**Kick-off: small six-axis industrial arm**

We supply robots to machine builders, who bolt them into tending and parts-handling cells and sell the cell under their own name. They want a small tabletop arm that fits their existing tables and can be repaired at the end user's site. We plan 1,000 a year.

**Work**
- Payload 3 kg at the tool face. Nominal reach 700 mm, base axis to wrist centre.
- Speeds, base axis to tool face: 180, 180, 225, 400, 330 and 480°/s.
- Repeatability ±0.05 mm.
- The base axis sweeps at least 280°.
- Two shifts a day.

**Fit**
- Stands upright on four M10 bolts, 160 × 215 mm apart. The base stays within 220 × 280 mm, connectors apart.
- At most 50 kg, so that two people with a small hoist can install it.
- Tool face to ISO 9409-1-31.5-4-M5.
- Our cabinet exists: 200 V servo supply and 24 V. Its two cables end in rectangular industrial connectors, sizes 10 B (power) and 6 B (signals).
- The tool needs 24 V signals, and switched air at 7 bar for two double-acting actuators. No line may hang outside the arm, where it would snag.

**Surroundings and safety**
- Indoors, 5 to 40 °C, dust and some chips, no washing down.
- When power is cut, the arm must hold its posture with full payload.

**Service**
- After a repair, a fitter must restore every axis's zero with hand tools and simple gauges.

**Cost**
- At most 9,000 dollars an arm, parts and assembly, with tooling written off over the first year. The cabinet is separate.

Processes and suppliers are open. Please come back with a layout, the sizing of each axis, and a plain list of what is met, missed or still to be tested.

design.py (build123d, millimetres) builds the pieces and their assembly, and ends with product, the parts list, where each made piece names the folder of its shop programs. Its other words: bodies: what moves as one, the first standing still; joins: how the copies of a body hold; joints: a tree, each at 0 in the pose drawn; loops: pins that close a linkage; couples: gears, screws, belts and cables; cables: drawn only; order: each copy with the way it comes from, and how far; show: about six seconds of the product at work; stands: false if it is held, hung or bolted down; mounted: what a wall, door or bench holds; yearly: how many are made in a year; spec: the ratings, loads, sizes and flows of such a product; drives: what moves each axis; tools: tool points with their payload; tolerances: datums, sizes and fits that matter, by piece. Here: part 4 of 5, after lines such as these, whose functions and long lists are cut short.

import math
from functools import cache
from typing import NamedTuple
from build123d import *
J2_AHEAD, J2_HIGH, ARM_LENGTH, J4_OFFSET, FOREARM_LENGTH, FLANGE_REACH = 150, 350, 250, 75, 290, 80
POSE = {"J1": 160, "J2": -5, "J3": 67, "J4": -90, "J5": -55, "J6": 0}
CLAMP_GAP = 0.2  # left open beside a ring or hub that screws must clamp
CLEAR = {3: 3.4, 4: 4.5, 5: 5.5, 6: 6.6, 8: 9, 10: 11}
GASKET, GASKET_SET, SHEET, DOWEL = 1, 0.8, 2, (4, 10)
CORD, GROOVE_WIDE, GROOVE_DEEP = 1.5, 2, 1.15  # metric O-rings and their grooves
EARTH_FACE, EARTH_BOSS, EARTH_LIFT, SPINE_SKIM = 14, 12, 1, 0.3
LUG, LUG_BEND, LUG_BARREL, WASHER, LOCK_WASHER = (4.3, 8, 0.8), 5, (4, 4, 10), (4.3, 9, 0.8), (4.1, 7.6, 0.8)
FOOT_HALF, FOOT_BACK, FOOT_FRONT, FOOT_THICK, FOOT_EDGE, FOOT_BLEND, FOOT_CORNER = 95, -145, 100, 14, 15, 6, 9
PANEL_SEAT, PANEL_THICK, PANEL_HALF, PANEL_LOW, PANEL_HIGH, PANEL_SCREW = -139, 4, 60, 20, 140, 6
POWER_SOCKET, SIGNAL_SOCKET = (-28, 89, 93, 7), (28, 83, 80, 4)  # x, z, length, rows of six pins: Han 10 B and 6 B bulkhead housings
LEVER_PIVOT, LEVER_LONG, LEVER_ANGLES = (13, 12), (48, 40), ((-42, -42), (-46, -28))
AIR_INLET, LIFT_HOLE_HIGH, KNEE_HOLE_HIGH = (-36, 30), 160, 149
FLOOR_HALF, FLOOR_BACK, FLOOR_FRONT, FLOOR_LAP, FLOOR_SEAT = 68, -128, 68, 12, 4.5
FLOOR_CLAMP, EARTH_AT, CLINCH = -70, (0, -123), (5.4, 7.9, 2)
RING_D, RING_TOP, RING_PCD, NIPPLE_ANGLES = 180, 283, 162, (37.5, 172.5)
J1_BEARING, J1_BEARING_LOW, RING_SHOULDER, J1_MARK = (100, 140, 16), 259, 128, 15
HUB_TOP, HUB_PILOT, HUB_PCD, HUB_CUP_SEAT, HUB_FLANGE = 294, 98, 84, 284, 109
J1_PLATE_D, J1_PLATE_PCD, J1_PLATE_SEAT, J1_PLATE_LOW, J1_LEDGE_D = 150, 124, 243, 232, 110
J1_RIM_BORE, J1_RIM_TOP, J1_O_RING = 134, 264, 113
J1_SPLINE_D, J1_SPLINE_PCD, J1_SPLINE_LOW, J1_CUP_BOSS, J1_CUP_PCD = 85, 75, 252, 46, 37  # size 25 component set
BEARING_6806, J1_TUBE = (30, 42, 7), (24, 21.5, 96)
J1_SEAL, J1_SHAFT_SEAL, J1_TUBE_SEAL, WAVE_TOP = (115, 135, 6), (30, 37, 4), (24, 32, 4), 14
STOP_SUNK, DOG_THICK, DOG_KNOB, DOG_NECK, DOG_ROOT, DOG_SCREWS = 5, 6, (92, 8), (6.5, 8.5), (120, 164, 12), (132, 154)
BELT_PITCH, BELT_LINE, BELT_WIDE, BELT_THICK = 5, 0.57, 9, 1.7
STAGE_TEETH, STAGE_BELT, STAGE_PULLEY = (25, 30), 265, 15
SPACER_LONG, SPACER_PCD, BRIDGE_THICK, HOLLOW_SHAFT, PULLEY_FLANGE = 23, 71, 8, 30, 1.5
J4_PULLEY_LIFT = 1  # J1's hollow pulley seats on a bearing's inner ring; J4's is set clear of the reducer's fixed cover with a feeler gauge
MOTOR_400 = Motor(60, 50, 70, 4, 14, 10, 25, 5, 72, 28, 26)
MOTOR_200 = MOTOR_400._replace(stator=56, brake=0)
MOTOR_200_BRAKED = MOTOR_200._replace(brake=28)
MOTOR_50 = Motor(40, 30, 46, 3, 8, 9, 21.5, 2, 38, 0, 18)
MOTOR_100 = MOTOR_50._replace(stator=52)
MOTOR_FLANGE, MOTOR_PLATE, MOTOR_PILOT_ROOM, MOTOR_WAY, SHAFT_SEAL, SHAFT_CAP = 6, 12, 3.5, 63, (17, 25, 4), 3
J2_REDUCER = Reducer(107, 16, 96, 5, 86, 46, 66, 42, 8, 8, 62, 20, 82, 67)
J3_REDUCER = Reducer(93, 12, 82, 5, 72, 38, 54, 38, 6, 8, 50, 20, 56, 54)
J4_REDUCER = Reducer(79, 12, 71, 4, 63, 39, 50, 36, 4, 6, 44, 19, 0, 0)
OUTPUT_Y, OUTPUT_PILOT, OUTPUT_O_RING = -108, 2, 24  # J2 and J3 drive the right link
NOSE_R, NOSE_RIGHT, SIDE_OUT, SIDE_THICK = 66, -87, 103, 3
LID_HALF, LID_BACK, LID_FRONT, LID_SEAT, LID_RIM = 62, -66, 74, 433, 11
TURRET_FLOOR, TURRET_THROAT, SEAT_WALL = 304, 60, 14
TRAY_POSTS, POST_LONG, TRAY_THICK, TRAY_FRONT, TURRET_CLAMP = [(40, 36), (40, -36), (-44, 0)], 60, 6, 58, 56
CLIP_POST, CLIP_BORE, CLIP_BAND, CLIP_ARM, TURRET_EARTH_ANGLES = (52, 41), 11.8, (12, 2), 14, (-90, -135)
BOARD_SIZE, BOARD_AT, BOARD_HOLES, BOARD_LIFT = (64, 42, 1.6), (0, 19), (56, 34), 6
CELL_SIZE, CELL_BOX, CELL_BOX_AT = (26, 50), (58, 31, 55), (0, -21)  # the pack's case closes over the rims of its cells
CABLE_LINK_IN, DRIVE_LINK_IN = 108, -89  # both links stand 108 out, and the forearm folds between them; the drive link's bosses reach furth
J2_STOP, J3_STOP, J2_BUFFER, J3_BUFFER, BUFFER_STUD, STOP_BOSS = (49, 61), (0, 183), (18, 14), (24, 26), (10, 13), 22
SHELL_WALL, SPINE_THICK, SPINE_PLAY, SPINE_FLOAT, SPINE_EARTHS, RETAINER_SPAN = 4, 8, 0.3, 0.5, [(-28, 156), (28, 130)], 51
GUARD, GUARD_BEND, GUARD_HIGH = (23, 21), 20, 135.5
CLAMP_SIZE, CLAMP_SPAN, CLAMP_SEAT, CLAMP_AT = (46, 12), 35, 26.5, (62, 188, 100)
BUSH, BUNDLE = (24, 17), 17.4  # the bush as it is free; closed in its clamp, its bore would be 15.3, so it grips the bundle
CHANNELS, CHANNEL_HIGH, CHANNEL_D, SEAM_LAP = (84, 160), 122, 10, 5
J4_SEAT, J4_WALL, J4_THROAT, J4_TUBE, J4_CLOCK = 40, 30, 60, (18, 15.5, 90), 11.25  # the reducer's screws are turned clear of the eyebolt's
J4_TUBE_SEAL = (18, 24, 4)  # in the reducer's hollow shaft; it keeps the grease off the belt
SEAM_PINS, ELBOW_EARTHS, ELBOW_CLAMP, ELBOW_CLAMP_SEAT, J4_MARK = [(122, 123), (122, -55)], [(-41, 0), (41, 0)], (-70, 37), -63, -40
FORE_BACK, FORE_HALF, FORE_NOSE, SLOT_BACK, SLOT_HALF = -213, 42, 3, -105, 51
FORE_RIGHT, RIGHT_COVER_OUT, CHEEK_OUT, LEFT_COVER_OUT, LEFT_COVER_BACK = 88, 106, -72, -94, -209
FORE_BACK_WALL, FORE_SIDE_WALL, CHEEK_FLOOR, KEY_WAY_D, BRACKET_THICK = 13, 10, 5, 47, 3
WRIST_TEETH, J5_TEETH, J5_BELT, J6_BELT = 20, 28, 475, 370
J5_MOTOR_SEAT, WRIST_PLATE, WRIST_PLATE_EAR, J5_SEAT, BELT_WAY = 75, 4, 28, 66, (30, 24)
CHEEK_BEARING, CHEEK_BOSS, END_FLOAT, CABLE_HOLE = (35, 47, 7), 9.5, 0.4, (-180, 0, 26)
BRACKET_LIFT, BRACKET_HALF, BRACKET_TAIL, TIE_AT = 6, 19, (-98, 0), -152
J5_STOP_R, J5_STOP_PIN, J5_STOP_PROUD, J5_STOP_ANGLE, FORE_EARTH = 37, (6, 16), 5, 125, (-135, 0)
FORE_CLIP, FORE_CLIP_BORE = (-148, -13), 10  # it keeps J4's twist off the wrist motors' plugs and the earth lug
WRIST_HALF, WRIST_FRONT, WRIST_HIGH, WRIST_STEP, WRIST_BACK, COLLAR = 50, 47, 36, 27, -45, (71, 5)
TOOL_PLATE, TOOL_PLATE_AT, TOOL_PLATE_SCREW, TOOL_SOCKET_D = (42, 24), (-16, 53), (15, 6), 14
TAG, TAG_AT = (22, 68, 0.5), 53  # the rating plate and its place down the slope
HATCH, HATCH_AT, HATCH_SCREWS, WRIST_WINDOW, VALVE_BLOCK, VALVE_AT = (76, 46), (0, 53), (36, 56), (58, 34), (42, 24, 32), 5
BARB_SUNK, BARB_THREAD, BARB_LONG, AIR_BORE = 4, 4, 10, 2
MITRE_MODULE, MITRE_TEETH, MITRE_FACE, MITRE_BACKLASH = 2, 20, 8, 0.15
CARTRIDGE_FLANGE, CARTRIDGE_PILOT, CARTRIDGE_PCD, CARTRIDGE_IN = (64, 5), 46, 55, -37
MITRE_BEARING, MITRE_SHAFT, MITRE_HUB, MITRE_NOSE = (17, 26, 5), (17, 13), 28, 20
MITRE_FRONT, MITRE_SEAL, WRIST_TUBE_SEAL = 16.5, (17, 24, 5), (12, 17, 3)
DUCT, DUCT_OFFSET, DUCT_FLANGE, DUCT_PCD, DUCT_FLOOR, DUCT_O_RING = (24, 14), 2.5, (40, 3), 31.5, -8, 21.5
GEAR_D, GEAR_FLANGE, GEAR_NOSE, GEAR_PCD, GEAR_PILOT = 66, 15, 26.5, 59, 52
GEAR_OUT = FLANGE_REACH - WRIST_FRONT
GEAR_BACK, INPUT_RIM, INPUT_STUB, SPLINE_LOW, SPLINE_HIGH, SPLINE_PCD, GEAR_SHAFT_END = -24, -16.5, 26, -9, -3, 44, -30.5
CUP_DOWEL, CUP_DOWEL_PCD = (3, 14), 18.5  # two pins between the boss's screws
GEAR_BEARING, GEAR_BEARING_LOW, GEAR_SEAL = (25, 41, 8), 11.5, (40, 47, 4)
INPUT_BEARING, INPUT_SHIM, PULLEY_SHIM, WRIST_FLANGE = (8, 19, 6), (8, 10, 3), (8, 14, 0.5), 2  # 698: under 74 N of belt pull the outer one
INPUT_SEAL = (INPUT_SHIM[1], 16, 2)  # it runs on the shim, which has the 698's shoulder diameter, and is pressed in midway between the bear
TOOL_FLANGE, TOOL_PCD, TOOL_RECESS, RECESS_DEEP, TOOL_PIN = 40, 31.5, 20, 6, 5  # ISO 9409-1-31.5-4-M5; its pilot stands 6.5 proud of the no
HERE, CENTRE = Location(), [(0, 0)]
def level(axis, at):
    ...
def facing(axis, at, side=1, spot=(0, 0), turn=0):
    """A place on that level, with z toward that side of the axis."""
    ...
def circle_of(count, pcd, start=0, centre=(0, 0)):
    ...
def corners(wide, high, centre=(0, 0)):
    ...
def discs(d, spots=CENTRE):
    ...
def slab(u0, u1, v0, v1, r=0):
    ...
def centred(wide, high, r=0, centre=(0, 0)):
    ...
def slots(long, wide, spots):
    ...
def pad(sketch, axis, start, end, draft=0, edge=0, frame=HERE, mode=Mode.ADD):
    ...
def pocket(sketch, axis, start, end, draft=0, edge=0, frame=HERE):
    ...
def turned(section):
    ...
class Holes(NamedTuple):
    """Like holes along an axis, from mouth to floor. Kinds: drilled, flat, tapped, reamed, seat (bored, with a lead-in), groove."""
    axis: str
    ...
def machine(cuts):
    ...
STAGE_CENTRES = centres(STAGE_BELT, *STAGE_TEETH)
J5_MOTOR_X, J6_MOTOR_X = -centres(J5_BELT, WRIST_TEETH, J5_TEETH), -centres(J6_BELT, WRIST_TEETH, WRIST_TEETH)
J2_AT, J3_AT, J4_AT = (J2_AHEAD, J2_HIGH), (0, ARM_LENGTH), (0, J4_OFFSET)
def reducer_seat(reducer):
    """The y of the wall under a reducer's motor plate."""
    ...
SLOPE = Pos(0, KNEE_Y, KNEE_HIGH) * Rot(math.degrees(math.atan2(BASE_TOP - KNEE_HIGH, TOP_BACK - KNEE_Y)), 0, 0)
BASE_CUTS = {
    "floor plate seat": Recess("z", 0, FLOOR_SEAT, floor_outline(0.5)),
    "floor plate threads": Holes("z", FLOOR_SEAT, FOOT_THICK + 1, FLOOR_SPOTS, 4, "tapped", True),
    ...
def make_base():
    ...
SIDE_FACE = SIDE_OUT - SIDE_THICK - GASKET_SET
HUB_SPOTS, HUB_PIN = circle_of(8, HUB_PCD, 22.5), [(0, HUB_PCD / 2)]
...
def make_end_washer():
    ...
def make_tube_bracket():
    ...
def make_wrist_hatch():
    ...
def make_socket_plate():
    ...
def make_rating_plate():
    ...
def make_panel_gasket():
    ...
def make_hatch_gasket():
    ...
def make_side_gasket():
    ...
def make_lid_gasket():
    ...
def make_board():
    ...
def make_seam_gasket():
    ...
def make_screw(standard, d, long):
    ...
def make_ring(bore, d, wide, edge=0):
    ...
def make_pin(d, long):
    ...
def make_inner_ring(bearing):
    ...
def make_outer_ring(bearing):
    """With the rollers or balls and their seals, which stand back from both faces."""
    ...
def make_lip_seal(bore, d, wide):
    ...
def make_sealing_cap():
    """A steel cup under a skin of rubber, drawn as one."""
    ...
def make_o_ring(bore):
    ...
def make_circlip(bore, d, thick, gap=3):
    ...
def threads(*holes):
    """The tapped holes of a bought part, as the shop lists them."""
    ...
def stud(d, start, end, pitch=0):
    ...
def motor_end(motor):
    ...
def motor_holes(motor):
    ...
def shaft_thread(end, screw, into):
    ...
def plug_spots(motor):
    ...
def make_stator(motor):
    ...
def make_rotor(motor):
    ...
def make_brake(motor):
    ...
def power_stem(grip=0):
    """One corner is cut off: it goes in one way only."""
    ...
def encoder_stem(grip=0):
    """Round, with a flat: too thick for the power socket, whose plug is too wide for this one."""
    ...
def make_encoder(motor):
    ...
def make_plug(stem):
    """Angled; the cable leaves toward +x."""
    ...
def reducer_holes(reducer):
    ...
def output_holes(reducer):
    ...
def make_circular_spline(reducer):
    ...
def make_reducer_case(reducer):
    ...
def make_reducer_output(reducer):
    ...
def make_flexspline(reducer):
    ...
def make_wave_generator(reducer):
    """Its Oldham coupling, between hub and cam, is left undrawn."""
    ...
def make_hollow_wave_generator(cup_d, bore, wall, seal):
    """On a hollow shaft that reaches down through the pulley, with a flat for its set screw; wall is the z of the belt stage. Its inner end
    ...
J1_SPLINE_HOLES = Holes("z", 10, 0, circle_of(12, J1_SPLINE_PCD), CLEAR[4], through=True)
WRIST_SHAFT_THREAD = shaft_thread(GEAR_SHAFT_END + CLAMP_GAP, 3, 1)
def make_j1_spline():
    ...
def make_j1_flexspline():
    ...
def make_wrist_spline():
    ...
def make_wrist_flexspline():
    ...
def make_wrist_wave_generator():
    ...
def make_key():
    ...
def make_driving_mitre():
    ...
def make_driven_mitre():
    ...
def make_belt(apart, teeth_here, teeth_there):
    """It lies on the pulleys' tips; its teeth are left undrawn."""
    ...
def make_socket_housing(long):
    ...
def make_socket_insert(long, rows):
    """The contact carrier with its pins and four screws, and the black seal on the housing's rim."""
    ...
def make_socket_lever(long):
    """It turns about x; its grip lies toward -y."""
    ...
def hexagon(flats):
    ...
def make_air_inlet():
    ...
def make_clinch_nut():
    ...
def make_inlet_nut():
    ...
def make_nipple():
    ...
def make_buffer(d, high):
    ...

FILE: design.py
def make_barb():
    """It screws down a port with sealant, and leaves the port's mouth to the tool's fitting."""
    with BuildPart() as part:
        add(turned([(AIR_BORE / 2, -BARB_LONG), (1.3, -BARB_LONG), (1.65, 2.5 - BARB_LONG), (1.4, 2.5 - BARB_LONG), (1.4, -BARB_THREAD), (2.5, -BARB_THREAD, 0.4), (2.5, 0), (AIR_BORE / 2, 0)]))
        pocket(hexagon(2.5), "z", 0, -2)
    return part.part


def make_bush():
    """Slit, so that it goes round the harness; the clamp squeezes it shut."""
    with BuildPart() as part:
        pad(discs(BUSH[0]) - discs(BUSH[1]) - slab(0, BUSH[0], -0.1, 0.1), "z", -CLAMP_SIZE[1] / 2, CLAMP_SIZE[1] / 2)
    return part.part


def clip_loop(bore):
    return -CLIP_ARM, bore / 2 + CLIP_BAND[1] + 0.1


def make_clip(bore):
    """A P-clip: its foot lies on z = 0 round its screw, and its loop runs along x."""
    wide, thick = CLIP_BAND
    with BuildPart() as part:
        pad(discs(bore + 2 * thick, [clip_loop(bore)]) + slab(-CLIP_ARM, wide / 2, 0, thick) - discs(bore, [clip_loop(bore)]), "x", -wide / 2, wide / 2)
        pocket(discs(CLEAR[4]), "z", 0, thick)
    return part.part


LUG_SLOPE = Pos(LUG_BEND, 0, LUG[2] / 2) * Rot(0, -45, 0)


def make_lug():
    """A crimped ring terminal whose barrel is bent up."""
    bore, d, thick = LUG
    barrel, start, end = LUG_BARREL
    with BuildPart() as part:
        pad(discs(d) + slab(0, LUG_BEND, -1.5, 1.5) - discs(bore), "z", 0, thick)
        pad(slab(-0.15, start + 1, -1.5, 1.5), "z", -thick / 2, thick / 2, frame=LUG_SLOPE)
        pad(discs(barrel), "x", start, end, frame=LUG_SLOPE)
    return part.part


def make_tool_socket():
    return make_turned([(0, -12), (TOOL_SOCKET_D / 2 - 0.1, -12, C), (TOOL_SOCKET_D / 2 - 0.1, -SHEET - 1), (TOOL_SOCKET_D / 2 + 0.047, -SHEET), (TOOL_SOCKET_D / 2 + 0.047, 0), (9, 0), (9, 2.5, C), (7.5, 2.5), (7.5, 13, C), (6.3, 13), (6.3, 4), (0, 4)])


def make_socket_core():
    with BuildPart() as part:
        pad(discs(12.6), "z", 4, 11)
        pocket(discs(1.2, circle_of(8, 8) + CENTRE), "z", 11, 6)
    return part.part


def make_post(flats, screw, long):
    """A hexagon spacer: a stud below, a thread on top."""
    with BuildPart() as part:
        pad(hexagon(flats), "z", 0, long)
        pad(discs(screw), "z", 0, -2 * screw)
        machine({"thread": post_thread(screw, long)})
    return part.part


def post_thread(screw, long):
    return Holes("z", long, long - min(2.5 * screw, long - 2), CENTRE, screw, "tapped")


CELL_SPOTS = [(side * (CELL_SIZE[0] / 2 + 1), 0) for side in (1, -1)]
CELL_BOX_HOLES = Holes("z", 3, 0, [(u - CELL_BOX_AT[0], 0) for u, _ in CELL_BOX_SPOTS], CLEAR[3], through=True)
VALVE_THREADS = Holes("z", 0, 7, [(u - VALVE_AT, 0) for u, _ in VALVE_SPOTS], 3, "tapped")


def make_cell_box():
    with BuildPart() as part:
        pad(slots(*CELL_BOX[:2], CENTRE), "z", 0, CELL_BOX[2])
        pad(slots(CELL_BOX[0] + 16, 9, CENTRE), "z", 0, 3)
        pocket(discs(CELL_SIZE[0], CELL_SPOTS), "z", 3, 3 + CELL_SIZE[1] - 1.5)
        pocket(discs(CELL_SIZE[0] - 8, CELL_SPOTS), "z", CELL_BOX[2], CELL_SIZE[1])
        machine({"screws": CELL_BOX_HOLES})
    return part.part


def make_cell():
    return make_turned([(0, 0), (CELL_SIZE[0] / 2, 0, 1), (CELL_SIZE[0] / 2, CELL_SIZE[1] - 1.5, 1), (3, CELL_SIZE[1] - 1.5), (3, CELL_SIZE[1]), (0, CELL_SIZE[1])])


def make_valve_block():
    with BuildPart() as part:
        pad(centred(*VALVE_BLOCK[:2], 1), "z", 0, VALVE_BLOCK[2])
        pocket(slab(-0.5, 0.5, -20, 20), "z", VALVE_BLOCK[2], 10)
        machine({"threads": VALVE_THREADS})
    return part.part


def make_guard():
    """A close-wound spring that leads the harness out of a pivot along z, and round into the link along x."""
    with BuildPart() as part:
        with BuildLine() as path:
            Line((0, 0, CABLE_LINK_IN + 2), (0, 0, GUARD_HIGH - GUARD_BEND))
            TangentArc((0, 0, GUARD_HIGH - GUARD_BEND), (GUARD_BEND, 0, GUARD_HIGH), tangent=(0, 0, 1))
            Line((GUARD_BEND, 0, GUARD_HIGH), (CLAMP_AT[0] + CLAMP_SIZE[1] / 2 + 2, 0, GUARD_HIGH))
        sweep(level("z", CABLE_LINK_IN + 2) * (discs(GUARD[0]) - discs(GUARD[1])), path.line)
    return part.part


# ======== Where everything stands

TURRET = Rot(0, 0, 90 + POSE["J1"])
ARM = TURRET * Pos(J2_AHEAD, 0, J2_HIGH) * Rot(0, POSE["J2"], 0)
ELBOW = ARM * Pos(0, 0, ARM_LENGTH) * Rot(0, POSE["J3"], 0)
FORE = ELBOW * Pos(FOREARM_LENGTH, 0, J4_OFFSET) * Rot(POSE["J4"], 0, 0)
WRIST = FORE * Rot(0, POSE["J5"], 0)
OVER = Rot(180, 0, 0)


def up(z):
    return Pos(0, 0, z)


PANEL_AT, HATCH_ON, FLOOR_AT = facing("y", PANEL_SEAT - GASKET_SET, -1), SLOPE * up(-SHEET), up(FLOOR_SEAT - SHEET)
SOCKETS = [PANEL_AT * Pos(*socket[:2], PANEL_THICK) for socket in (POWER_SOCKET, SIGNAL_SOCKET)]
LEVERS = [[socket * Pos(0, side * LEVER_PIVOT[0], LEVER_PIVOT[1]) * Rot(angle, 0, 0) for side, angle in zip((1, -1), angles)] for socket, angles in zip(SOCKETS, LEVER_ANGLES)]
TRAY_LOW = TURRET_FLOOR - 1 + POST_LONG
TRAY_AT = TURRET * up(TRAY_LOW)
BOARD_ON, CELL_BOX_ON = TRAY_AT * Pos(*BOARD_AT, TRAY_THICK + BOARD_LIFT), TRAY_AT * Pos(*CELL_BOX_AT, TRAY_THICK)
SLEEVES = [TURRET * facing("y", SIDE_OUT, 1, J2_AT), ELBOW * facing("y", SIDE_OUT)]
CLAMPS = [Pos(0, FLOOR_CLAMP, FLOOR_SEAT), *[ARM * facing("y", SPINE_OUT, 1, (0, z)) for z in CLAMP_AT], TURRET * Pos(TURRET_CLAMP, 0, TURRET_FLOOR - 1 + SPACER_LONG) * Rot(0, 0, 90),
          ELBOW * facing("y", ELBOW_CLAMP_SEAT, 1, ELBOW_CLAMP)]
BUSHES = [CLAMPS[k] * facing("y", 0, 1, (0, CLAMP_HIGH)) for k in (0, 3, 4, 5)]  # the other two clamps hold the guards
CLIP_AT, FORE_CLIP_AT = TRAY_AT * Pos(*CLIP_POST, TRAY_THICK + SPACER_LONG), FORE * facing("y", J5_MOTOR_SEAT - FORE_SIDE_WALL, -1, FORE_CLIP)
# A link's first earth screw takes the wire that arrives, its second the wire that leaves; the lug points along x
EARTHS = {"base": [Pos(*EARTH_AT, FOOT_THICK + EARTH_LIFT) * Rot(0, 0, 90)],
          "turret": [TURRET * Pos(*spot, TURRET_FLOOR + EARTH_LIFT) * Rot(0, 0, turn) for spot, turn in zip(TURRET_EARTHS, (-25, -70))],
          "cable link": [ARM * facing("y", SPINE_OUT - SPINE_SKIM, 1, spot, turn) for spot, turn in zip(SPINE_EARTHS, (60, -120))],
          "elbow": [ELBOW * facing("y", J3_WALL + EARTH_LIFT, 1, spot, turn) for spot, turn in zip(ELBOW_EARTHS, (-100, -90))],
          "forearm": [FORE * facing("y", J5_MOTOR_SEAT - FORE_SIDE_WALL - EARTH_LIFT, -1, FORE_EARTH, 90)]}
EARTH_POINTS = [place for places in EARTHS.values() for place in places]
RETAINERS = [ARM * facing("y", SPINE_OUT, 1, spot) for spot in RETAINER_SPOTS]
GUARDS = [ARM * facing("y", 0, 1, at, turn) for at, turn in zip(PIVOTS, (-90, 90))]
LINK_CAPS = [ARM * facing("y", DRIVE_LINK_OUT + SHEET, -1, at) for at in PIVOTS]

# ---- J1 and J4: a motor on a bridge, a belt, and a reducer on a hollow shaft
STAGES, BRIDGE_LOW = [J1_STAGE, ELBOW * facing("x", J4_WALL, 1, J4_AT)], -SPACER_LONG - BRIDGE_THICK
BELT_MOTORS = [stage * Pos(STAGE_CENTRES, 0, BRIDGE_LOW) * Rot(0, 0, turn) for stage, turn in zip(STAGES, (0, -90))]
HOLLOW_PULLEYS = [stage * up(-HOLLOW_PULLEY.long - lift) for stage, lift in zip(STAGES, (0, J4_PULLEY_LIFT))]
SPACERS = [stage * Pos(*spot) * OVER for stage in STAGES for spot in STAGE_SPOTS] + [CLIP_AT * up(-SPACER_LONG)] + [TURRET * Pos(*spot, TURRET_FLOOR - 1) for spot in CLAMP_POSTS]
J1_GEAR, J4_GEAR, J4_OUT = J1_STAGE * up(J1_SPLINE_LOW - J1_PLATE_LOW), STAGES[1] * up(J4_SEAT - J4_WALL), FORE * facing("x", J4_SEAT - FOREARM_LENGTH)

# ---- J2 and J3: a braked motor in line with its reducer, whose output carries the drive link
J2_MOTOR, J3_MOTOR = TURRET * facing("y", reducer_seat(J2_REDUCER), -1, J2_AT, 180), ELBOW * facing("y", reducer_seat(J3_REDUCER), -1, turn=180)
J2_GEAR, J3_GEAR = J2_MOTOR * up(MOTOR_PLATE), J3_MOTOR * up(MOTOR_PLATE)
J2_OUT, J3_OUT = (ARM * facing("y", OUTPUT_Y + reducer.length, -1, at) for reducer, at in LINK_ENDS.values())
BIG_MOTORS = BELT_MOTORS + [J2_MOTOR, J3_MOTOR]

# ---- J5 and J6: a motor across the forearm, a belt under each cover, and a wrist gear
WRIST_MOTORS = [FORE * facing("y", J5_MOTOR_SEAT, 1, (J5_MOTOR_X, 0)), FORE * facing("y", -SLOT_HALF, -1, (J6_MOTOR_X, 0), 180)]
GEARS = [FORE * facing("y", J5_SEAT, -1), WRIST * facing("x", WRIST_FRONT)]
GEAR_OUTS = [WRIST * facing("y", J5_SEAT, -1), GEARS[1] * Rot(0, 0, 90 + POSE["J6"])]
GEAR_INS = [GEARS[0], GEARS[1] * Rot(0, 0, 180 + 180 / MITRE_TEETH)]
MITRE, BRACKET_AT = WRIST * facing("y", 0, -1), FORE * facing("y", CHEEK_OUT - BRACKET_LIFT, -1)
J6_PULLEY_AT, WRIST_HATCH_AT = MITRE * up(J6_PULLEY_END) * OVER, WRIST * facing("x", WRIST_BACK - SHEET)
BELT_SIDE, FORE_LEFT = (WRIST_TRACK - BELT_WIDE) / 2, FORE * facing("y", 0, -1)
VALVE_ON, TOOL_SOCKET_ON = WRIST_HATCH_AT * Pos(VALVE_AT, HATCH_AT[1], SHEET), WRIST * facing("x", WRIST_STEP + SHEET, 1, TOOL_PLATE_AT)

MOTORS = {"J1": (BELT_MOTORS[0], MOTOR_200), "J2": (J2_MOTOR, MOTOR_400), "J3": (J3_MOTOR, MOTOR_200_BRAKED),
          "J4": (BELT_MOTORS[1], MOTOR_200), "J5": (WRIST_MOTORS[0] * Rot(0, 0, -90), MOTOR_50), "J6": (WRIST_MOTORS[1] * Rot(0, 0, 90), MOTOR_100)}
J5_MOTOR, J6_MOTOR = MOTORS["J5"][0], MOTORS["J6"][0]
PLUGS = {axis: [place * Pos(*spot, motor_end(motor)) for spot in plug_spots(motor)] for axis, (place, motor) in MOTORS.items()}  # power, encoder


class Screws(NamedTuple):
    standard: str
    d: int
    long: int
    sets: list  # the body and the heads' places, for each joint that has such screws


def heads(body, frame, holes, lift=0):
    """lift: from the holes' mouth up to the face under the head."""
    return body, [frame * place for place in holes.places(lift)]


def each_of(bodies, frames, holes, lift=0):
    return [heads(body, frame, holes, lift) for body, frame in zip(bodies, frames)]


def set_screw(body, frame, at, shaft, long):
    return body, [frame * facing("x", shaft / 2 - SHAFT_FLAT + long, 1, (0, at))]


CAP, BUTTON, SUNK, GRUB, SET_SCREW, SMALL_SET_SCREW = "ISO4762", "ISO7380", "ISO10642", "ISO4026", 6, 5
ON_GASKET = GASKET_SET + SHEET
# The earth screws have spring lock washers. All others go in with medium threadlocker, which also seals those that open into grease; flanges that close a gear's room have liquid gasket
SCREWS = {
    "Floor screw": Screws(BUTTON, 4, 10, [heads("base", HERE, BASE_CUTS["floor plate threads"], SHEET)]),
    "Floor clamp screw": Screws(CAP, 4, 30, [heads("base", CLAMPS[0], CLAMP_CAP_CUTS["screws"])]),
    "Earth screw": Screws(BUTTON, 4, 10, [(body, [place * up(LUG[2] + WASHER[2] + LOCK_WASHER[2]) for place in places]) for body, places in EARTHS.items()]),
    "Panel screw": Screws(BUTTON, 4, 12, [heads("base", HERE, BASE_CUTS["panel threads"], GASKET_SET + PANEL_THICK)]),
    "Hatch screw": Screws(BUTTON, 4, 10, [heads("base", HERE, BASE_CUTS["hatch threads"], ON_GASKET), heads("base", HERE, BASE_CUTS["knee thread"])]),
    "Socket screw": Screws(CAP, 4, 8, [heads("base", PANEL_AT, PANEL.cuts["socket threads"], 4)]),
    "Lifting plug": Screws(BUTTON, 8, 10, [heads("base", HERE, BASE_CUTS[f"lifting thread {side}"]) for side in ("right", "left")]),
    "Drive plate screw": Screws(CAP, 5, 12, [heads("base", HERE, DRIVE_PLATE_CUTS["screws"])]),
    "J1 spline screw": Screws(CAP, 4, 16, [heads("base", J1_GEAR, J1_SPLINE_HOLES)]),
    "Ring screw": Screws(CAP, 5, 25, [heads("base", HERE, RING_CUTS["ring screws"])]),
    "Stop screw": Screws(SUNK, 5, 20, [heads("base", HERE, STOP_CUTS["screws"])]),
    "Bridge screw": Screws(CAP, 4, 16, each_of(("base", "elbow"), STAGES, Holes("z", BRIDGE_LOW, 0, STAGE_SPOTS, 4))),
    "Belt motor screw": Screws(CAP, 4, 12, each_of(("base", "elbow"), BELT_MOTORS, motor_holes(MOTOR_200))),
    "Pulley set screw": Screws(GRUB, 4, SET_SCREW, [set_screw(body, place, HOLLOW_PULLEY.set_at, HOLLOW_SHAFT, SET_SCREW) for body, place in zip(("J1 wave", "J4 wave"), HOLLOW_PULLEYS)]),
    "Shaft screw": Screws(SUNK, 4, 12, each_of(("J1 rotor", "J4 rotor", "J2 rotor", "J3 rotor"), BIG_MOTORS, shaft_thread(MOTOR_200.tip, 4, -1), CLAMP_GAP + SHAFT_CAP)),
    "J1 cup screw": Screws(CAP, 5, 20, [heads("turret", TURRET, HUB_CUTS["cup screws"])]),
    "Turret screw": Screws(CAP, 6, 20, [heads("turret", TURRET, HUB_CUTS["turret threads"], TURRET_FLOOR - 1 - HUB_TOP)]),
    "J1 dog screw": Screws(CAP, 5, 16, [heads("turret", TURRET, TURRET_CUTS["J1 dog threads"], DOG_THICK)]),
    "Stop dog": Screws(CAP, 8, 12, [heads("elbow", ELBOW, ELBOW_CUTS["dog threads"]), heads("turret", TURRET, TURRET_CUTS["top dog thread"])]),
    "Tray screw": Screws(BUTTON, 4, 12, [heads("turret", TRAY_AT, TRAY.cuts["screws"])]),
    "Clip screw": Screws(BUTTON, 4, 10, [("turret", [CLIP_AT * up(CLIP_BAND[1])]), ("forearm", [FORE_CLIP_AT * up(CLIP_BAND[1])])]),
    "Board screw": Screws(BUTTON, 3, 5, [heads("turret", BOARD_ON, tapped(BOARD.thick, corners(*BOARD_HOLES), 3))]),
    "Cell box screw": Screws(CAP, 3, 8, [heads("turret", CELL_BOX_ON, CELL_BOX_HOLES)]),
    "Lid screw": Screws(BUTTON, 3, 10, [heads("turret", TURRET, TURRET_CUTS["lid threads"], ON_GASKET)]),
    "Side plate screw": Screws(BUTTON, 4, 10, [heads("turret", TURRET, TURRET_CUTS["side threads"], GASKET_SET + SIDE_THICK)]),
    "Sleeve screw": Screws(SUNK, 3, 8, each_of(("turret", "elbow"), SLEEVES, SLEEVE_CUTS["screws"])),
    "Motor screw": Screws(CAP, 4, 12, each_of(("turret", "elbow"), (J2_MOTOR, J3_MOTOR), motor_holes(MOTOR_200))),
    "J2 reducer screw": Screws(CAP, 5, 40, [heads("turret", J2_GEAR, reducer_holes(J2_REDUCER))]),
    "J3 reducer screw": Screws(CAP, 5, 35, [heads("elbow", J3_GEAR, reducer_holes(J3_REDUCER))]),
    "J2 output screw": Screws(CAP, 8, 25, [heads("arm", ARM, DRIVE_LINK_CUTS["J2 output screws"])]),
    "J3 output screw": Screws(CAP, 6, 25, [heads("arm", ARM, DRIVE_LINK_CUTS["J3 output screws"])]),
    "Grease plug": Screws(BUTTON, 8, 10, [heads("arm", ARM, DRIVE_LINK_CUTS[f"{axis} grease thread"]) for axis in LINK_ENDS]),
    "Link cap screw": Screws(SUNK, 3, 8, [heads("arm", ARM, DRIVE_LINK_CUTS["cap threads"], SHEET)]),
    "Clamp screw": Screws(CAP, 4, 35, each_of(("cable link", "cable link", "cable link", "turret", "elbow"), CLAMPS[1:], CLAMP_CAP_CUTS["screws"])),
    "Retainer screw": Screws(BUTTON, 3, 8, [("cable link", [place * up(END_WASHER.thick) for place in RETAINERS])]),
    "Shell screw": Screws(SUNK, 3, 10, [heads("cable link", ARM, SHELL_CUTS[f"screw {k + 1}"]) for k in range(len(SHELL_RAYS))]),
    "Elbow cover screw": Screws(CAP, 4, 12, [heads("elbow", ELBOW, ELBOW_CUTS["seam threads"], SEAM_LAP)]),
    "J4 reducer screw": Screws(CAP, 4, 20, [heads("elbow", J4_GEAR, reducer_holes(J4_REDUCER))]),
    "J4 output screw": Screws(CAP, 4, 20, [heads("forearm", J4_OUT, output_holes(J4_REDUCER), J4_HEAD_SEAT - J4_FACE)]),

    "Cheek screw": Screws(CAP, 5, 16, [heads("forearm", FORE, FOREARM_CUTS["cheek threads"], CHEEK_FLOOR)]),
    "Wrist motor screw": Screws(CAP, 3, 10, each_of(("forearm", "forearm"), WRIST_MOTORS, motor_holes(MOTOR_50))),
    "Motor plate screw": Screws(CAP, 4, 12, [heads("forearm", FORE, FOREARM_CUTS[f"{axis} motor threads"], WRIST_PLATE) for axis in ("J5", "J6")]),
    "Pulley screw": Screws(BUTTON, 3, 8, each_of(("J5 rotor", "J6 rotor"), WRIST_MOTORS, shaft_thread(MOTOR_50.tip, 3, -1), CLAMP_GAP + PULLEY_CAP.thick)),
    "Bracket screw": Screws(BUTTON, 3, 6, [heads("forearm", FORE, CHEEK_CUTS["bracket threads"], BRACKET_LIFT + BRACKET_THICK)]),
    "Cover screw": Screws(CAP, 4, 10, [heads("forearm", FORE, cover.cuts["screws"]) for cover in (LEFT_COVER, RIGHT_COVER)]),
    "Gear screw": Screws(CAP, 3, 25, each_of(("forearm", "wrist"), GEARS, GEAR_HOUSING_CUTS["screws"])),
    "Wrist spline screw": Screws(CAP, 3, 16, each_of(("forearm", "wrist"), GEARS, INPUT_FLANGE_CUTS["spline screws"])),
    "Wrist cup screw": Screws(CAP, 4, 16, each_of(("wrist", "flange"), GEAR_OUTS, CUP_WASHER_CUTS["screws"])),
    "Input screw": Screws(BUTTON, 3, 8, each_of(("J5 wave", "J6 wave"), GEAR_INS, WRIST_SHAFT_THREAD, CLAMP_GAP + END_WASHER.thick)),
    "J5 output screw": Screws(CAP, 5, 10, [heads("wrist", GEAR_OUTS[0], TOOL_FLANGE_CUTS["tool threads"], J5_WALL)]),
    "Cartridge screw": Screws(SUNK, 3, 12, [heads("wrist", MITRE, CARTRIDGE_CUTS["screws"])]),
    "Duct screw": Screws(SUNK, 3, 8, [heads("wrist", WRIST, DUCT_CUTS["screws"])]),
    "Wrist grease plug": Screws(GRUB, 4, 4, [heads("wrist", WRIST, WRIST_CUTS[name], -0.8) for name in ("grease thread", "grease outlet")]),
    "Mitre set screw": Screws(GRUB, 4, SET_SCREW, [set_screw("J6 mitre", MITRE, MITRE_SET, MITRE_SHAFT[0], SET_SCREW)]),
    "J6 pulley set screw": Screws(GRUB, 3, SMALL_SET_SCREW, [set_screw("J6 mitre", MITRE, J6_PULLEY_SET, MITRE_SHAFT[0], SMALL_SET_SCREW)]),
    "J6 pulley cap screw": Screws(SUNK, 3, 8, [heads("J6 mitre", J6_PULLEY_AT, J6_PULLEY.cuts["cap threads"], J6_PULLEY_CAP.thick)]),
    "Wrist hatch screw": Screws(BUTTON, 3, 8, [heads("wrist", WRIST, WRIST_CUTS["hatch threads"], SHEET), heads("wrist", VALVE_ON, VALVE_THREADS, SHEET)]),
    "Socket plate screw": Screws(BUTTON, 3, 8, [heads("wrist", WRIST, WRIST_CUTS["socket plate threads"], SHEET)]),
}


def screws(name):
    standard, d, long, sets = SCREWS[name]
    return [place * make_screw(standard, d, long) for _, places in sets for place in places]


J1_SHAFT_BEARINGS, LINK_BEARINGS = [up(J1_PLATE_LOW), up(J1_UPPER_BEARING)], [sleeve * up(SLEEVE_SHOULDER) for sleeve in SLEEVES]
MITRE_BEARINGS = [MITRE * up(z) for z in (-CARTRIDGE_IN, JOURNAL_END - MITRE_BEARING[2])]
INPUT_BEARINGS = [gear * up(z) for gear in GEARS for z in (GEAR_BACK, SPLINE_LOW - INPUT_BEARING[2])]
OUTPUT_PINS = [out * Pos(*output_pin(reducer)[0], reducer.length) for out, reducer in ((J2_OUT, J2_REDUCER), (J3_OUT, J3_REDUCER), (J4_OUT, J4_REDUCER))]
CUP_PINS, SEAM_DOWELS = [TURRET * Pos(*spot, HUB_CUP_SEAT) for spot in J1_CUP_PINS], [ELBOW * place for place in ELBOW_CUTS["seam pins"].places()]
SIDE_DOWELS = [TURRET * place for place in TURRET_CUTS["side pins"].places(DOWEL[1] / 2 - TURRET_CUTS["side pins"].depth)]
PINS = [place * up(-DOWEL[1] / 2) for place in OUTPUT_PINS + [FORE * place for place in FOREARM_CUTS["cheek pins"].places()] + CUP_PINS + SIDE_DOWELS + SEAM_DOWELS]
BUFFERS = [ARM * DRIVE_LINK_CUTS[f"{axis} buffer thread"].places()[0] for axis in LINK_ENDS] + [TURRET * TURRET_CUTS["J2 dog thread"].places()[0]]

if __name__ == "__main__":
    assembly = Compound(children=[
        HERE * make_base(),  # Base-1
        FLOOR_AT * make_floor_plate(),  # Floor plate-1
        *[FLOOR_AT * Pos(*spot) * OVER * make_clinch_nut() for spot in FLOOR_NUTS],  # Clinch nut
        *[place * make_cable_clamp() for place in CLAMPS],  # Cable clamp
        *[place * make_clamp_cap() for place in CLAMPS],  # Clamp cap
        *[place * make_bush() for place in BUSHES],  # Cable bush
        *[place * make_lug() for place in EARTH_POINTS],  # Earth lug
        *[place * up(LUG[2]) * make_ring(*WASHER) for place in EARTH_POINTS],  # Earth washer
        *[place * up(LUG[2] + WASHER[2]) * make_circlip(*LOCK_WASHER, 0.4) for place in EARTH_POINTS],  # Earth lock washer
        PANEL_AT * up(-GASKET_SET) * make_panel_gasket(),  # Panel gasket-1
        PANEL_AT * make_panel(),  # Panel-1
        SOCKETS[0] * make_socket_housing(POWER_SOCKET[2]),  # Power socket housing-1
        SOCKETS[0] * make_socket_insert(*POWER_SOCKET[2:]),  # Power socket insert-1
        *[place * make_socket_lever(LEVER_LONG[0]) for place in LEVERS[0]],  # Power socket lever
        SOCKETS[1] * make_socket_housing(SIGNAL_SOCKET[2]),  # Signal socket housing-1
        SOCKETS[1] * make_socket_insert(*SIGNAL_SOCKET[2:]),  # Signal socket insert-1
        *[place * make_socket_lever(LEVER_LONG[1]) for place in LEVERS[1]],  # Signal socket lever
        HATCH_ON * up(-GASKET_SET) * make_hatch_gasket(),  # Hatch gasket-1
        HATCH_ON * make_base_hatch(),  # Base hatch-1
        HATCH_ON * Pos(*AIR_INLET, SHEET) * make_air_inlet(),  # Air inlet-1
        HATCH_ON * Pos(*AIR_INLET) * OVER * make_inlet_nut(),  # Inlet nut-1

        HERE * make_j1_drive_plate(),  # J1 drive plate-1
        up(J1_PLATE_SEAT + GROOVE_DEEP / 2) * make_o_ring(J1_O_RING),  # J1 O-ring-1
        J1_GEAR * make_j1_spline(),  # J1 circular spline-1
        TURRET * up(J1_SPLINE_LOW) * make_j1_flexspline(),  # J1 flexspline-1
        J1_GEAR * make_hollow_wave_generator(J2_REDUCER.cup, J1_TUBE[0] + 1, J1_PLATE_LOW - J1_SPLINE_LOW, J1_TUBE_SEAL),  # J1 wave generator-1
        J1_GEAR * up(WAVE_TOP - J1_TUBE_SEAL[2]) * make_lip_seal(*J1_TUBE_SEAL),  # J1 tube seal-1
        up(J1_SHAFT_SEAL_LOW) * make_lip_seal(*J1_SHAFT_SEAL),  # J1 shaft seal-1
        *[place * make_outer_ring(BEARING_6806) for place in J1_SHAFT_BEARINGS + LINK_BEARINGS],  # Shaft bearing outer
        *[place * make_inner_ring(BEARING_6806) for place in J1_SHAFT_BEARINGS + LINK_BEARINGS],  # Shaft bearing inner
        up(J1_BEARING_LOW) * make_outer_ring(J1_BEARING),  # J1 bearing outer-1
        up(J1_BEARING_LOW) * make_inner_ring(J1_BEARING),  # J1 bearing inner-1
        HERE * make_j1_ring(),  # J1 ring-1
        up(RING_TOP) * OVER * make_lip_seal(*J1_SEAL),  # J1 seal-1
        *[RING_CUTS[f"nipple thread {k}"].places()[0] * make_nipple() for k in (1, 2)],  # Grease nipple
        HERE * make_stop_block(),  # Stop block-1
        TURRET * make_j1_hub(),  # J1 hub-1
        TURRET * make_j1_seal_ring(),  # J1 seal ring-1
        TURRET * up(HUB_TOP) * make_j1_cable_tube(),  # J1 cable tube-1
        TURRET * Pos(*HUB_PIN[0], HUB_TOP - 8) * make_pin(6, 14),  # Hub pin-1

        *[place * make_post(8, 4, SPACER_LONG) for place in SPACERS],  # Spacer
        *[stage * up(BRIDGE_LOW) * make_bridge() for stage in STAGES],  # Bridge
        *[place * make_stator(MOTOR_200) for place in BELT_MOTORS],  # Belt motor stator
        *[place * make_rotor(MOTOR_200) for place in BELT_MOTORS],  # Belt motor rotor
        *[place * make_encoder(MOTOR_200) for place in BELT_MOTORS],  # Belt motor encoder
        *[place * up(MOTOR_200.reach) * OVER * make_motor_pulley() for place in BELT_MOTORS],  # Motor pulley
        *[place * up(MOTOR_200.reach) * make_shaft_cap() for place in BIG_MOTORS],  # Shaft cap
        *[place * make_hollow_pulley() for place in HOLLOW_PULLEYS],  # Hollow pulley
        *[place * up(1) * make_belt(STAGE_CENTRES, *STAGE_TEETH[::-1]) for place in HOLLOW_PULLEYS],  # Stage belt
        *[power * make_plug(power_stem) for power, _ in PLUGS.values()],  # Motor plug
        *[encoder * make_plug(encoder_stem) for _, encoder in PLUGS.values()],  # Encoder plug

        TURRET * make_turret(),  # Turret-1
        TURRET * up(DOG_LOW) * make_j1_dog(),  # J1 dog-1
        *[TRAY_AT * Pos(*spot, -POST_LONG) * make_post(7, 4, POST_LONG) for spot in TRAY_POSTS],  # Tray post
        TRAY_AT * make_tray(),  # Tray-1
        CLIP_AT * make_clip(CLIP_BORE),  # Cable clip-1
        *[TRAY_AT * Pos(*spot, TRAY_THICK) * make_post(5.5, 3, BOARD_LIFT) for spot in BOARD_SPOTS],  # Board post
        BOARD_ON * make_board(),  # Board-1
        CELL_BOX_ON * make_cell_box(),  # Cell box-1
        *[CELL_BOX_ON * Pos(*spot, 3) * make_cell() for spot in CELL_SPOTS],  # Cell
        TURRET * up(LID_SEAT) * make_lid_gasket(),  # Lid gasket-1
        TURRET * up(LID_SEAT + GASKET_SET) * make_turret_lid(),  # Turret lid-1
        TURRET * facing("y", SIDE_FACE + GASKET, -1) * make_side_gasket(),  # Side gasket-1
        TURRET * facing("y", SIDE_OUT, -1) * make_side_plate(),  # Side plate-1
        *[place * make_pivot_sleeve() for place in SLEEVES],  # Pivot sleeve
        *[place * up(SLEEVE_GROOVE[1]) * make_circlip(SLEEVE_GROOVE[0], 35, 1.5) for place in SLEEVES],  # Pivot circlip

        J2_MOTOR * make_j2_motor_plate(),  # J2 motor plate-1
        J2_MOTOR * make_stator(MOTOR_400),  # J2 motor stator-1
        J2_MOTOR * make_rotor(MOTOR_400),  # J2 motor rotor-1
        J2_MOTOR * make_brake(MOTOR_400),  # J2 motor brake-1
        J2_MOTOR * make_encoder(MOTOR_400),  # J2 motor encoder-1
        J2_GEAR * up(-GROOVE_DEEP / 2) * make_o_ring(J2_REDUCER.o_ring),  # J2 O-ring-1
        J2_GEAR * make_circular_spline(J2_REDUCER),  # J2 circular spline-1
        J2_GEAR * make_reducer_case(J2_REDUCER),  # J2 reducer case-1
        J2_GEAR * make_wave_generator(J2_REDUCER),  # J2 wave generator-1
        J2_OUT * make_flexspline(J2_REDUCER),  # J2 flexspline-1
        J2_OUT * make_reducer_output(J2_REDUCER),  # J2 reducer output-1
        J3_MOTOR * make_j3_motor_plate(),  # J3 motor plate-1
        J3_MOTOR * make_stator(MOTOR_200_BRAKED),  # J3 motor stator-1
        J3_MOTOR * make_rotor(MOTOR_200_BRAKED),  # J3 motor rotor-1
        J3_MOTOR * make_brake(MOTOR_200_BRAKED),  # J3 motor brake-1
        J3_MOTOR * make_encoder(MOTOR_200_BRAKED),  # J3 motor encoder-1
        J3_GEAR * up(-GROOVE_DEEP / 2) * make_o_ring(J3_REDUCER.o_ring),  # J3 O-ring-1
        J3_GEAR * make_circular_spline(J3_REDUCER),  # J3 circular spline-1
        J3_GEAR * make_reducer_case(J3_REDUCER),  # J3 reducer case-1
        J3_GEAR * make_wave_generator(J3_REDUCER),  # J3 wave generator-1
        J3_OUT * make_flexspline(J3_REDUCER),  # J3 flexspline-1
        J3_OUT * make_reducer_output(J3_REDUCER),  # J3 reducer output-1
        *[place * up(MOTOR_PILOT_ROOM) * make_lip_seal(*SHAFT_SEAL) for place in (J2_MOTOR, J3_MOTOR)],  # Shaft seal

        ARM * make_drive_link(),  # Drive link-1
        *[ARM * facing("y", OUTPUT_Y - GROOVE_DEEP / 2, 1, at) * make_o_ring(OUTPUT_O_RING) for at in PIVOTS],  # Output O-ring
        *[place * make_pin(*DOWEL) for place in PINS],  # Dowel
        LINK_CAPS[0] * make_j2_cap(),  # J2 cap-1
        LINK_CAPS[1] * make_j3_cap(),  # J3 cap-1
        *[place * make_buffer(*J2_BUFFER) for place in BUFFERS[::2]],  # J2 buffer
        BUFFERS[1] * make_buffer(*J3_BUFFER),  # J3 buffer-1
        ARM * facing("y", SPINE_OUT, -1) * make_spine(),  # Spine-1
        ARM * make_link_shell(),  # Link shell-1
        *[place * make_guard() for place in GUARDS],  # Cable guard

        ELBOW * make_elbow_housing(),  # Elbow housing-1
        ELBOW * SEAM * make_seam_gasket(),  # Seam gasket-1
        ELBOW * make_elbow_cover(),  # Elbow cover-1
        J4_GEAR * make_circular_spline(J4_REDUCER),  # J4 circular spline-1
        J4_GEAR * make_reducer_case(J4_REDUCER),  # J4 reducer case-1
        J4_GEAR * make_hollow_wave_generator(J4_REDUCER.cup, J4_REDUCER.bore, J4_WALL - J4_SEAT, J4_TUBE_SEAL),  # J4 wave generator-1
        J4_GEAR * up(WAVE_TOP - J4_TUBE_SEAL[2]) * make_lip_seal(*J4_TUBE_SEAL),  # J4 tube seal-1
        J4_OUT * make_flexspline(J4_REDUCER),  # J4 flexspline-1
        J4_OUT * make_reducer_output(J4_REDUCER),  # J4 reducer output-1

        FORE * make_forearm(),  # Forearm-1
        FORE * facing("x", J4_HEAD_SEAT) * make_j4_cable_tube(),  # J4 cable tube-1
        FORE * facing("x", SLOT_BACK, -1) * make_sealing_cap(),  # Sealing cap-1
        FORE_CLIP_AT * make_clip(FORE_CLIP_BORE),  # Forearm clip-1
        FORE * make_cheek(),  # Cheek-1
        MITRE * up(JOURNAL_LOW) * make_outer_ring(CHEEK_BEARING),  # Cheek bearing outer-1
        MITRE * up(JOURNAL_LOW) * make_inner_ring(CHEEK_BEARING),  # Cheek bearing inner-1
        *[FORE * place * make_post(5.5, 3, BRACKET_LIFT) for place in CHEEK_CUTS["bracket threads"].places()],  # Bracket post

        BRACKET_AT * make_tube_bracket(),  # Tube bracket-1
        FORE_LEFT * make_tube_bush(),  # Tube bush-1
        FORE * make_left_cover(),  # Left cover-1
        FORE * make_right_cover(),  # Right cover-1
        *[place * make_wrist_motor_plate() for place in WRIST_MOTORS],  # Wrist motor plate
        J5_MOTOR * make_stator(MOTOR_50),  # Wrist motor stator-1
        J5_MOTOR * make_rotor(MOTOR_50),  # Wrist motor rotor-1
        J5_MOTOR * make_encoder(MOTOR_50),  # Wrist motor encoder-1
        J6_MOTOR * make_stator(MOTOR_100),  # J6 motor stator-1
        J6_MOTOR * make_rotor(MOTOR_100),  # J6 motor rotor-1
        J6_MOTOR * make_encoder(MOTOR_100),  # J6 motor encoder-1
        *[place * up(MOTOR_50.reach) * OVER * make_wrist_pulley() for place in (J5_MOTOR, J6_MOTOR)],  # Wrist pulley
        *[place * up(MOTOR_50.reach) * make_pulley_cap() for place in WRIST_MOTORS],  # Pulley cap
        GEARS[0] * up(GEAR_SHAFT_END + BELT_SIDE) * make_belt(J5_MOTOR_X, J5_TEETH, WRIST_TEETH),  # J5 belt-1
        FORE_LEFT * up(J6_PULLEY_END - BELT_SIDE - BELT_WIDE) * make_belt(J6_MOTOR_X, WRIST_TEETH, WRIST_TEETH),  # J6 belt-1
        GEAR_INS[0] * up(GEAR_SHAFT_END + J5_HUB) * make_ring(*PULLEY_SHIM),  # Pulley shim-1
        GEAR_INS[0] * up(GEAR_SHAFT_END) * make_j5_pulley(),  # J5 pulley-1
        GEAR_INS[0] * up(GEAR_SHAFT_END) * OVER * make_j5_pulley_cap(),  # J5 pulley cap-1
        J6_PULLEY_AT * make_j6_pulley(),  # J6 pulley-1
        J6_PULLEY_AT * OVER * make_j6_pulley_cap(),  # J6 pulley cap-1

        *[place * make_gear_housing() for place in GEARS],  # Gear housing
        *[place * up(GEAR_BEARING_LOW) * make_outer_ring(GEAR_BEARING) for place in GEARS],  # Gear bearing outer
        *[place * up(GEAR_BEARING_LOW) * make_inner_ring(GEAR_BEARING) for place in GEARS],  # Gear bearing inner
        *[place * up(GEAR_BEARING_TOP) * make_ring_nut() for place in GEARS],  # Ring nut
        *[place * up(GEAR_NOSE) * OVER * make_lip_seal(*GEAR_SEAL) for place in GEARS],  # Gear seal
        *[place * make_tool_flange() for place in GEAR_OUTS],  # Tool flange
        *[place * Pos(*spot, CUP_DOWEL_LOW) * make_pin(*CUP_DOWEL) for place in GEAR_OUTS for spot in CUP_DOWEL_SPOTS],  # Cup dowel
        *[place * make_bearing_clamp() for place in GEAR_OUTS],  # Bearing clamp
        *[place * make_cup_washer() for place in GEAR_OUTS],  # Cup washer
        *[place * make_wrist_spline() for place in GEARS],  # Wrist circular spline
        *[place * make_wrist_flexspline() for place in GEAR_OUTS],  # Wrist flexspline
        *[place * make_wrist_wave_generator() for place in GEAR_INS],  # Wrist wave generator
        *[place * make_input_flange() for place in GEARS],  # Input flange
        *[place * make_outer_ring(INPUT_BEARING) for place in INPUT_BEARINGS],  # Input bearing outer
        *[place * make_inner_ring(INPUT_BEARING) for place in INPUT_BEARINGS],  # Input bearing inner
        *[place * up(GEAR_BACK + INPUT_BEARING[2]) * make_ring(*INPUT_SHIM) for place in GEARS],  # Input shim
        *[place * up(GEAR_BACK + INPUT_BEARING[2] + (INPUT_SHIM[2] - INPUT_SEAL[2]) / 2) * make_lip_seal(*INPUT_SEAL) for place in GEARS],  # Input seal
        *[place * make_key() for place in GEAR_INS],  # Key
        *[place * make_end_washer() for place in [GEAR_INS[1] * up(GEAR_SHAFT_END) * OVER, *RETAINERS]],  # End washer

        WRIST * make_wrist_housing(),  # Wrist housing-1
        GEAR_OUTS[0] * Pos(TOOL_PCD / 2, 0, GEAR_OUT - 5) * make_pin(TOOL_PIN, 8),  # J5 pin-1
        MITRE * make_mitre_cartridge(),  # Mitre cartridge-1
        MITRE * up(MITRE_SEAL_SEAT) * OVER * make_lip_seal(*MITRE_SEAL),  # Mitre seal-1
        MITRE * up(MITRE_SHAFT_END) * OVER * make_lip_seal(*WRIST_TUBE_SEAL),  # Wrist tube seal-1
        WRIST * make_wrist_duct(),  # Wrist duct-1
        MITRE * make_wrist_cable_tube(),  # Wrist cable tube-1
        *[WRIST * up(z) * make_o_ring(DUCT_O_RING) for z in DUCT_SEALS],  # Duct O-ring
        WRIST * WRIST_CUTS["J5 stop pin"].places(J5_STOP_PROUD - J5_STOP_PIN[1])[0] * make_pin(*J5_STOP_PIN),  # J5 stop pin-1
        *[place * make_outer_ring(MITRE_BEARING) for place in MITRE_BEARINGS],  # Mitre bearing outer
        *[place * make_inner_ring(MITRE_BEARING) for place in MITRE_BEARINGS],  # Mitre bearing inner
        MITRE * make_mitre_shaft(),  # Mitre shaft-1
        MITRE * make_driving_mitre(),  # Driving mitre gear-1
        GEAR_INS[1] * up(-WRIST_FRONT) * make_driven_mitre(),  # Driven mitre gear-1
        WRIST_HATCH_AT * make_wrist_hatch(),  # Wrist hatch-1
        VALVE_ON * make_valve_block(),  # Valve block-1
        *[WRIST * place * make_barb() for place in WRIST_CUTS["air ports"].places(-BARB_SUNK)],  # Air barb
        WRIST * facing("x", WRIST_STEP) * make_socket_plate(),  # Socket plate-1
        TOOL_SOCKET_ON * make_tool_socket(),  # Tool socket shell-1
        TOOL_SOCKET_ON * make_socket_core(),  # Tool socket insert-1
        WRIST * HUMP * Pos(-TAG_AT, 0, WRIST_CUTS["rating plate seat"].floor) * make_rating_plate(),  # Rating plate-1

        *screws("Floor screw"),  # Floor screw
        *screws("Floor clamp screw"),  # Floor clamp screw
        *screws("Earth screw"),  # Earth screw
        *screws("Panel screw"),  # Panel screw
        *screws("Hatch screw"),  # Hatch screw
        *screws("Socket screw"),  # Socket screw
        *screws("Lifting plug"),  # Lifting plug
        *screws("Drive plate screw"),  # Drive plate screw
        *screws("J1 spline screw"),  # J1 spline screw
        *screws("Ring screw"),  # Ring screw
        *screws("Stop screw"),  # Stop screw
        *screws("Bridge screw"),  # Bridge screw
        *screws("Belt motor screw"),  # Belt motor screw
        *screws("Pulley set screw"),  # Pulley set screw
        *screws("Shaft screw"),  # Shaft screw
        *screws("J1 cup screw"),  # J1 cup screw
        *screws("Turret screw"),  # Turret screw
        *screws("J1 dog screw"),  # J1 dog screw
        *screws("Stop dog"),  # Stop dog
        *screws("Tray screw"),  # Tray screw
        *screws("Clip screw"),  # Clip screw
        *screws("Board screw"),  # Board screw
        *screws("Cell box screw"),  # Cell box screw
        *screws("Lid screw"),  # Lid screw
        *screws("Side plate screw"),  # Side plate screw
        *screws("Sleeve screw"),  # Sleeve screw
        *screws("Motor screw"),  # Motor screw
        *screws("J2 reducer screw"),  # J2 reducer screw
        *screws("J3 reducer screw"),  # J3 reducer screw
        *screws("J2 output screw"),  # J2 output screw
        *screws("J3 output screw"),  # J3 output screw
        *screws("Grease plug"),  # Grease plug
        *screws("Link cap screw"),  # Link cap screw
        *screws("Clamp screw"),  # Clamp screw
        *screws("Retainer screw"),  # Retainer screw
        *screws("Shell screw"),  # Shell screw
        *screws("Elbow cover screw"),  # Elbow cover screw
        *screws("J4 reducer screw"),  # J4 reducer screw
        *screws("J4 output screw"),  # J4 output screw
        *screws("Cheek screw"),  # Cheek screw
        *screws("Wrist motor screw"),  # Wrist motor screw
        *screws("Motor plate screw"),  # Motor plate screw
        *screws("Pulley screw"),  # Pulley screw
        *screws("Bracket screw"),  # Bracket screw
        *screws("Cover screw"),  # Cover screw
        *screws("Gear screw"),  # Gear screw
        *screws("Wrist spline screw"),  # Wrist spline screw
        *screws("Wrist cup screw"),  # Wrist cup screw
        *screws("Input screw"),  # Input screw
        *screws("J5 output screw"),  # J5 output screw
        *screws("Cartridge screw"),  # Cartridge screw
        *screws("Duct screw"),  # Duct screw
        *screws("Wrist grease plug"),  # Wrist grease plug
        *screws("Mitre set screw"),  # Mitre set screw
        *screws("J6 pulley set screw"),  # J6 pulley set screw
        *screws("J6 pulley cap screw"),  # J6 pulley cap screw
        *screws("Wrist hatch screw"),  # Wrist hatch screw
        *screws("Socket plate screw"),  # Socket plate screw
    ])


# ======== The product

def each(*names, count=1):
    return [f"{name}-{k + 1}" for name in names for k in range(count)]


def copy(k, *names):
    return [f"{name}-{k}" for name in names]


def screw_set(name, k=1):
    sizes = [len(places) for _, places in SCREWS[name].sets]
    return [f"{name}-{n + 1}" for n in range(sum(sizes[:k - 1]), sum(sizes[:k]))]


def plugs(axis):
    return copy(list(MOTORS).index(axis) + 1, "Motor plug", "Encoder plug")


def clamp(k):
    return copy(k, "Cable clamp", "Clamp cap")


def earth_parts(body):
    """Lugs, washers and lock washers."""
    screws = screw_set("Earth screw", list(EARTHS).index(body) + 1)
    return [[name.replace("screw", part) for name in screws] for part in ("lug", "washer", "lock washer")]


def dowels(first):
    return [f"Dowel-{first}", f"Dowel-{first + 1}"]


def cup_dowels(k):
    return each("Cup dowel", count=2 * k)[-2:]


def point(frame, at=(0, 0, 0)):
    return [round(v, 4) for v in (frame * Pos(*at)).position]


def way(frame, along=(0, 0, 1)):
    return [round(v, 6) for v in ((frame * Pos(*along)).position - frame.position).normalized()]


X, Y, Z, BACK, RIGHT, DOWN = (1, 0, 0), (0, 1, 0), (0, 0, 1), (-1, 0, 0), (0, -1, 0), (0, 0, -1)
YELLOW, BLACK, BRIGHT = "#e0b010 paint", "blackened steel", "aluminium"
CASTING, ALLOY, SHEET_ALLOY, STEEL, SHEET_STEEL = "aluminium A356", "aluminium 6061-T6", "aluminium 5052-H32", "steel C45", "steel DC01"


def made(material, finish, *names):
    return {name: {"folder": name.lower().replace(" ", "_"), "material": material, "finish": finish} for name in names}


def bought(what, grams, finish="steel", material="steel", **more):
    return {"bought": what, "grams": grams, "finish": finish, "material": material, **more}


def rubber(what, grams):
    return bought(what, grams, "black rubber", "rubber NBR")


def bearing(name, what, grams):
    return {f"{name} outer": bought(what, round(0.6 * grams, 1)), f"{name} inner": bought(what, round(0.4 * grams, 1))}


def motor_pieces(name, motor, what, stator, rotor, encoder, brake=0):
    return {f"{name} stator": bought(what, stator, "black paint", "aluminium"), f"{name} encoder": bought(what, encoder, "#c0281e plastic", "PBT-GF30"),
            f"{name} rotor": bought(what, rotor, threads=threads(shaft_thread(motor.tip, motor.screw, -1))), **({f"{name} brake": bought(what, brake, "black paint")} if brake else {})}


def reducer_pieces(name, reducer, what, *grams):
    parts = ("circular spline", "reducer case", "wave generator", "flexspline", "reducer output")
    return {f"{name} {part}": bought(what, weight, **({"threads": threads(output_holes(reducer))} if part == parts[-1] else {})) for part, weight in zip(parts, grams)}


def socket_pieces(name, what, housing, insert):
    return {f"{name} housing": bought(what, housing, "#55585a paint", "aluminium"), f"{name} insert": bought(what, insert, "#202020 plastic", "PC"), f"{name} lever": bought(what, 14, "#4a4a4c paint")}


def post(what, grams, screw, long):
    return bought(what, grams, "nickel", "brass", threads=stud(screw, 0, -2 * screw) + threads(post_thread(screw, long)))


J1_SET, WRIST_SET = "strain wave reducer, component set, size 25, 100:1, hollow shaft", "strain wave reducer, component set, size 14, 50:1, input shaft"
J4_UNIT = "strain wave reducer with crossed roller bearing, size 17, 50:1, hollow shaft with lip seal {}x{}x{}".format(*J4_TUBE_SEAL)
BATTERY = "battery pack 6 V 5 Ah in its case: two primary lithium cells BR-C with welded tabs, fuse, PTC protection and leads"
TOOL_SOCKET, PAINTED_OVER = "round socket, 9 poles, 24 V 2 A, knurled to press in", ("Panel screw", "Hatch screw", "Lifting plug", "Lid screw", "Side plate screw", "Elbow cover screw", "Cover screw", "Link cap screw", "Wrist hatch screw", "Shell screw")
SCREW_FINISHES = {**dict.fromkeys(PAINTED_OVER, YELLOW), "Socket plate screw": "zinc steel", "Earth screw": "zinc steel"}
PIECES = {
    **made(CASTING, YELLOW, "Base", "Turret", "Drive link", "Link shell", "Elbow housing", "Elbow cover", "Forearm", "Cheek", "Left cover", "Right cover", "Wrist housing"),
    **made(STEEL, BLACK, "J1 ring", "J1 hub", "Stop block", "Pivot sleeve", "Gear housing", "Tool flange", "Bearing clamp", "Cup washer", "Mitre cartridge", "Shaft cap"),
    **made("mild steel S235", BLACK, "J1 dog"),
    **made(STEEL, "steel", "J1 seal ring", "Mitre shaft"),
    **made(STEEL, "chrome", "Wrist cable tube"),
    **made(ALLOY, BRIGHT, "J1 drive plate", "J2 motor plate", "J3 motor plate", "Input flange", "J1 cable tube", "J4 cable tube",
           "Motor pulley", "Hollow pulley", "Wrist pulley", "J5 pulley", "J6 pulley", "Bridge", "Tray", "Wrist duct"),
    **made(SHEET_ALLOY, BRIGHT, "Tube bracket"),
    **made(ALLOY, YELLOW, "Spine"),
    **made(SHEET_STEEL, YELLOW, "Panel", "Side plate"),
    **made(SHEET_STEEL, "zinc steel", "Floor plate", "Wrist motor plate", "Pulley cap", "J5 pulley cap", "J6 pulley cap", "End washer", "Socket plate"),
    **made(SHEET_ALLOY, YELLOW, "Base hatch", "Turret lid", "J2 cap", "J3 cap", "Wrist hatch", "Rating plate"),
    **made("rubber NBR", "black rubber", "Panel gasket", "Hatch gasket", "Side gasket", "Lid gasket", "Seam gasket"),
    **made("acetal (POM)", "white plastic", "Cable clamp", "Clamp cap", "Tube bush"),
    **made("FR4", "green plastic", "Board"),
    **made(STEEL, BLACK, "Ring nut"),
    **motor_pieces("Belt motor", MOTOR_200, "AC servo motor 200 V 200 W, 0.64 N m at 3000 rpm, 5000 rpm at most, absolute encoder", 600, 190, 90),
    **motor_pieces("J2 motor", MOTOR_400, "AC servo motor 200 V 400 W, 1.27 N m at 3000 rpm, 5000 rpm at most, 24 V brake, absolute encoder", 880, 340, 90, 440),
    **motor_pieces("J3 motor", MOTOR_200_BRAKED, "AC servo motor 200 V 200 W, 0.64 N m at 3000 rpm, 5000 rpm at most, 24 V brake, absolute encoder", 600, 240, 90, 440),
    **motor_pieces("Wrist motor", MOTOR_50, "AC servo motor 200 V 50 W, 0.16 N m at 3000 rpm, 5000 rpm at most, absolute encoder", 230, 70, 40),
    **motor_pieces("J6 motor", MOTOR_100, "AC servo motor 200 V 100 W, 0.32 N m at 3000 rpm, 5000 rpm at most, absolute encoder", 320, 105, 40),
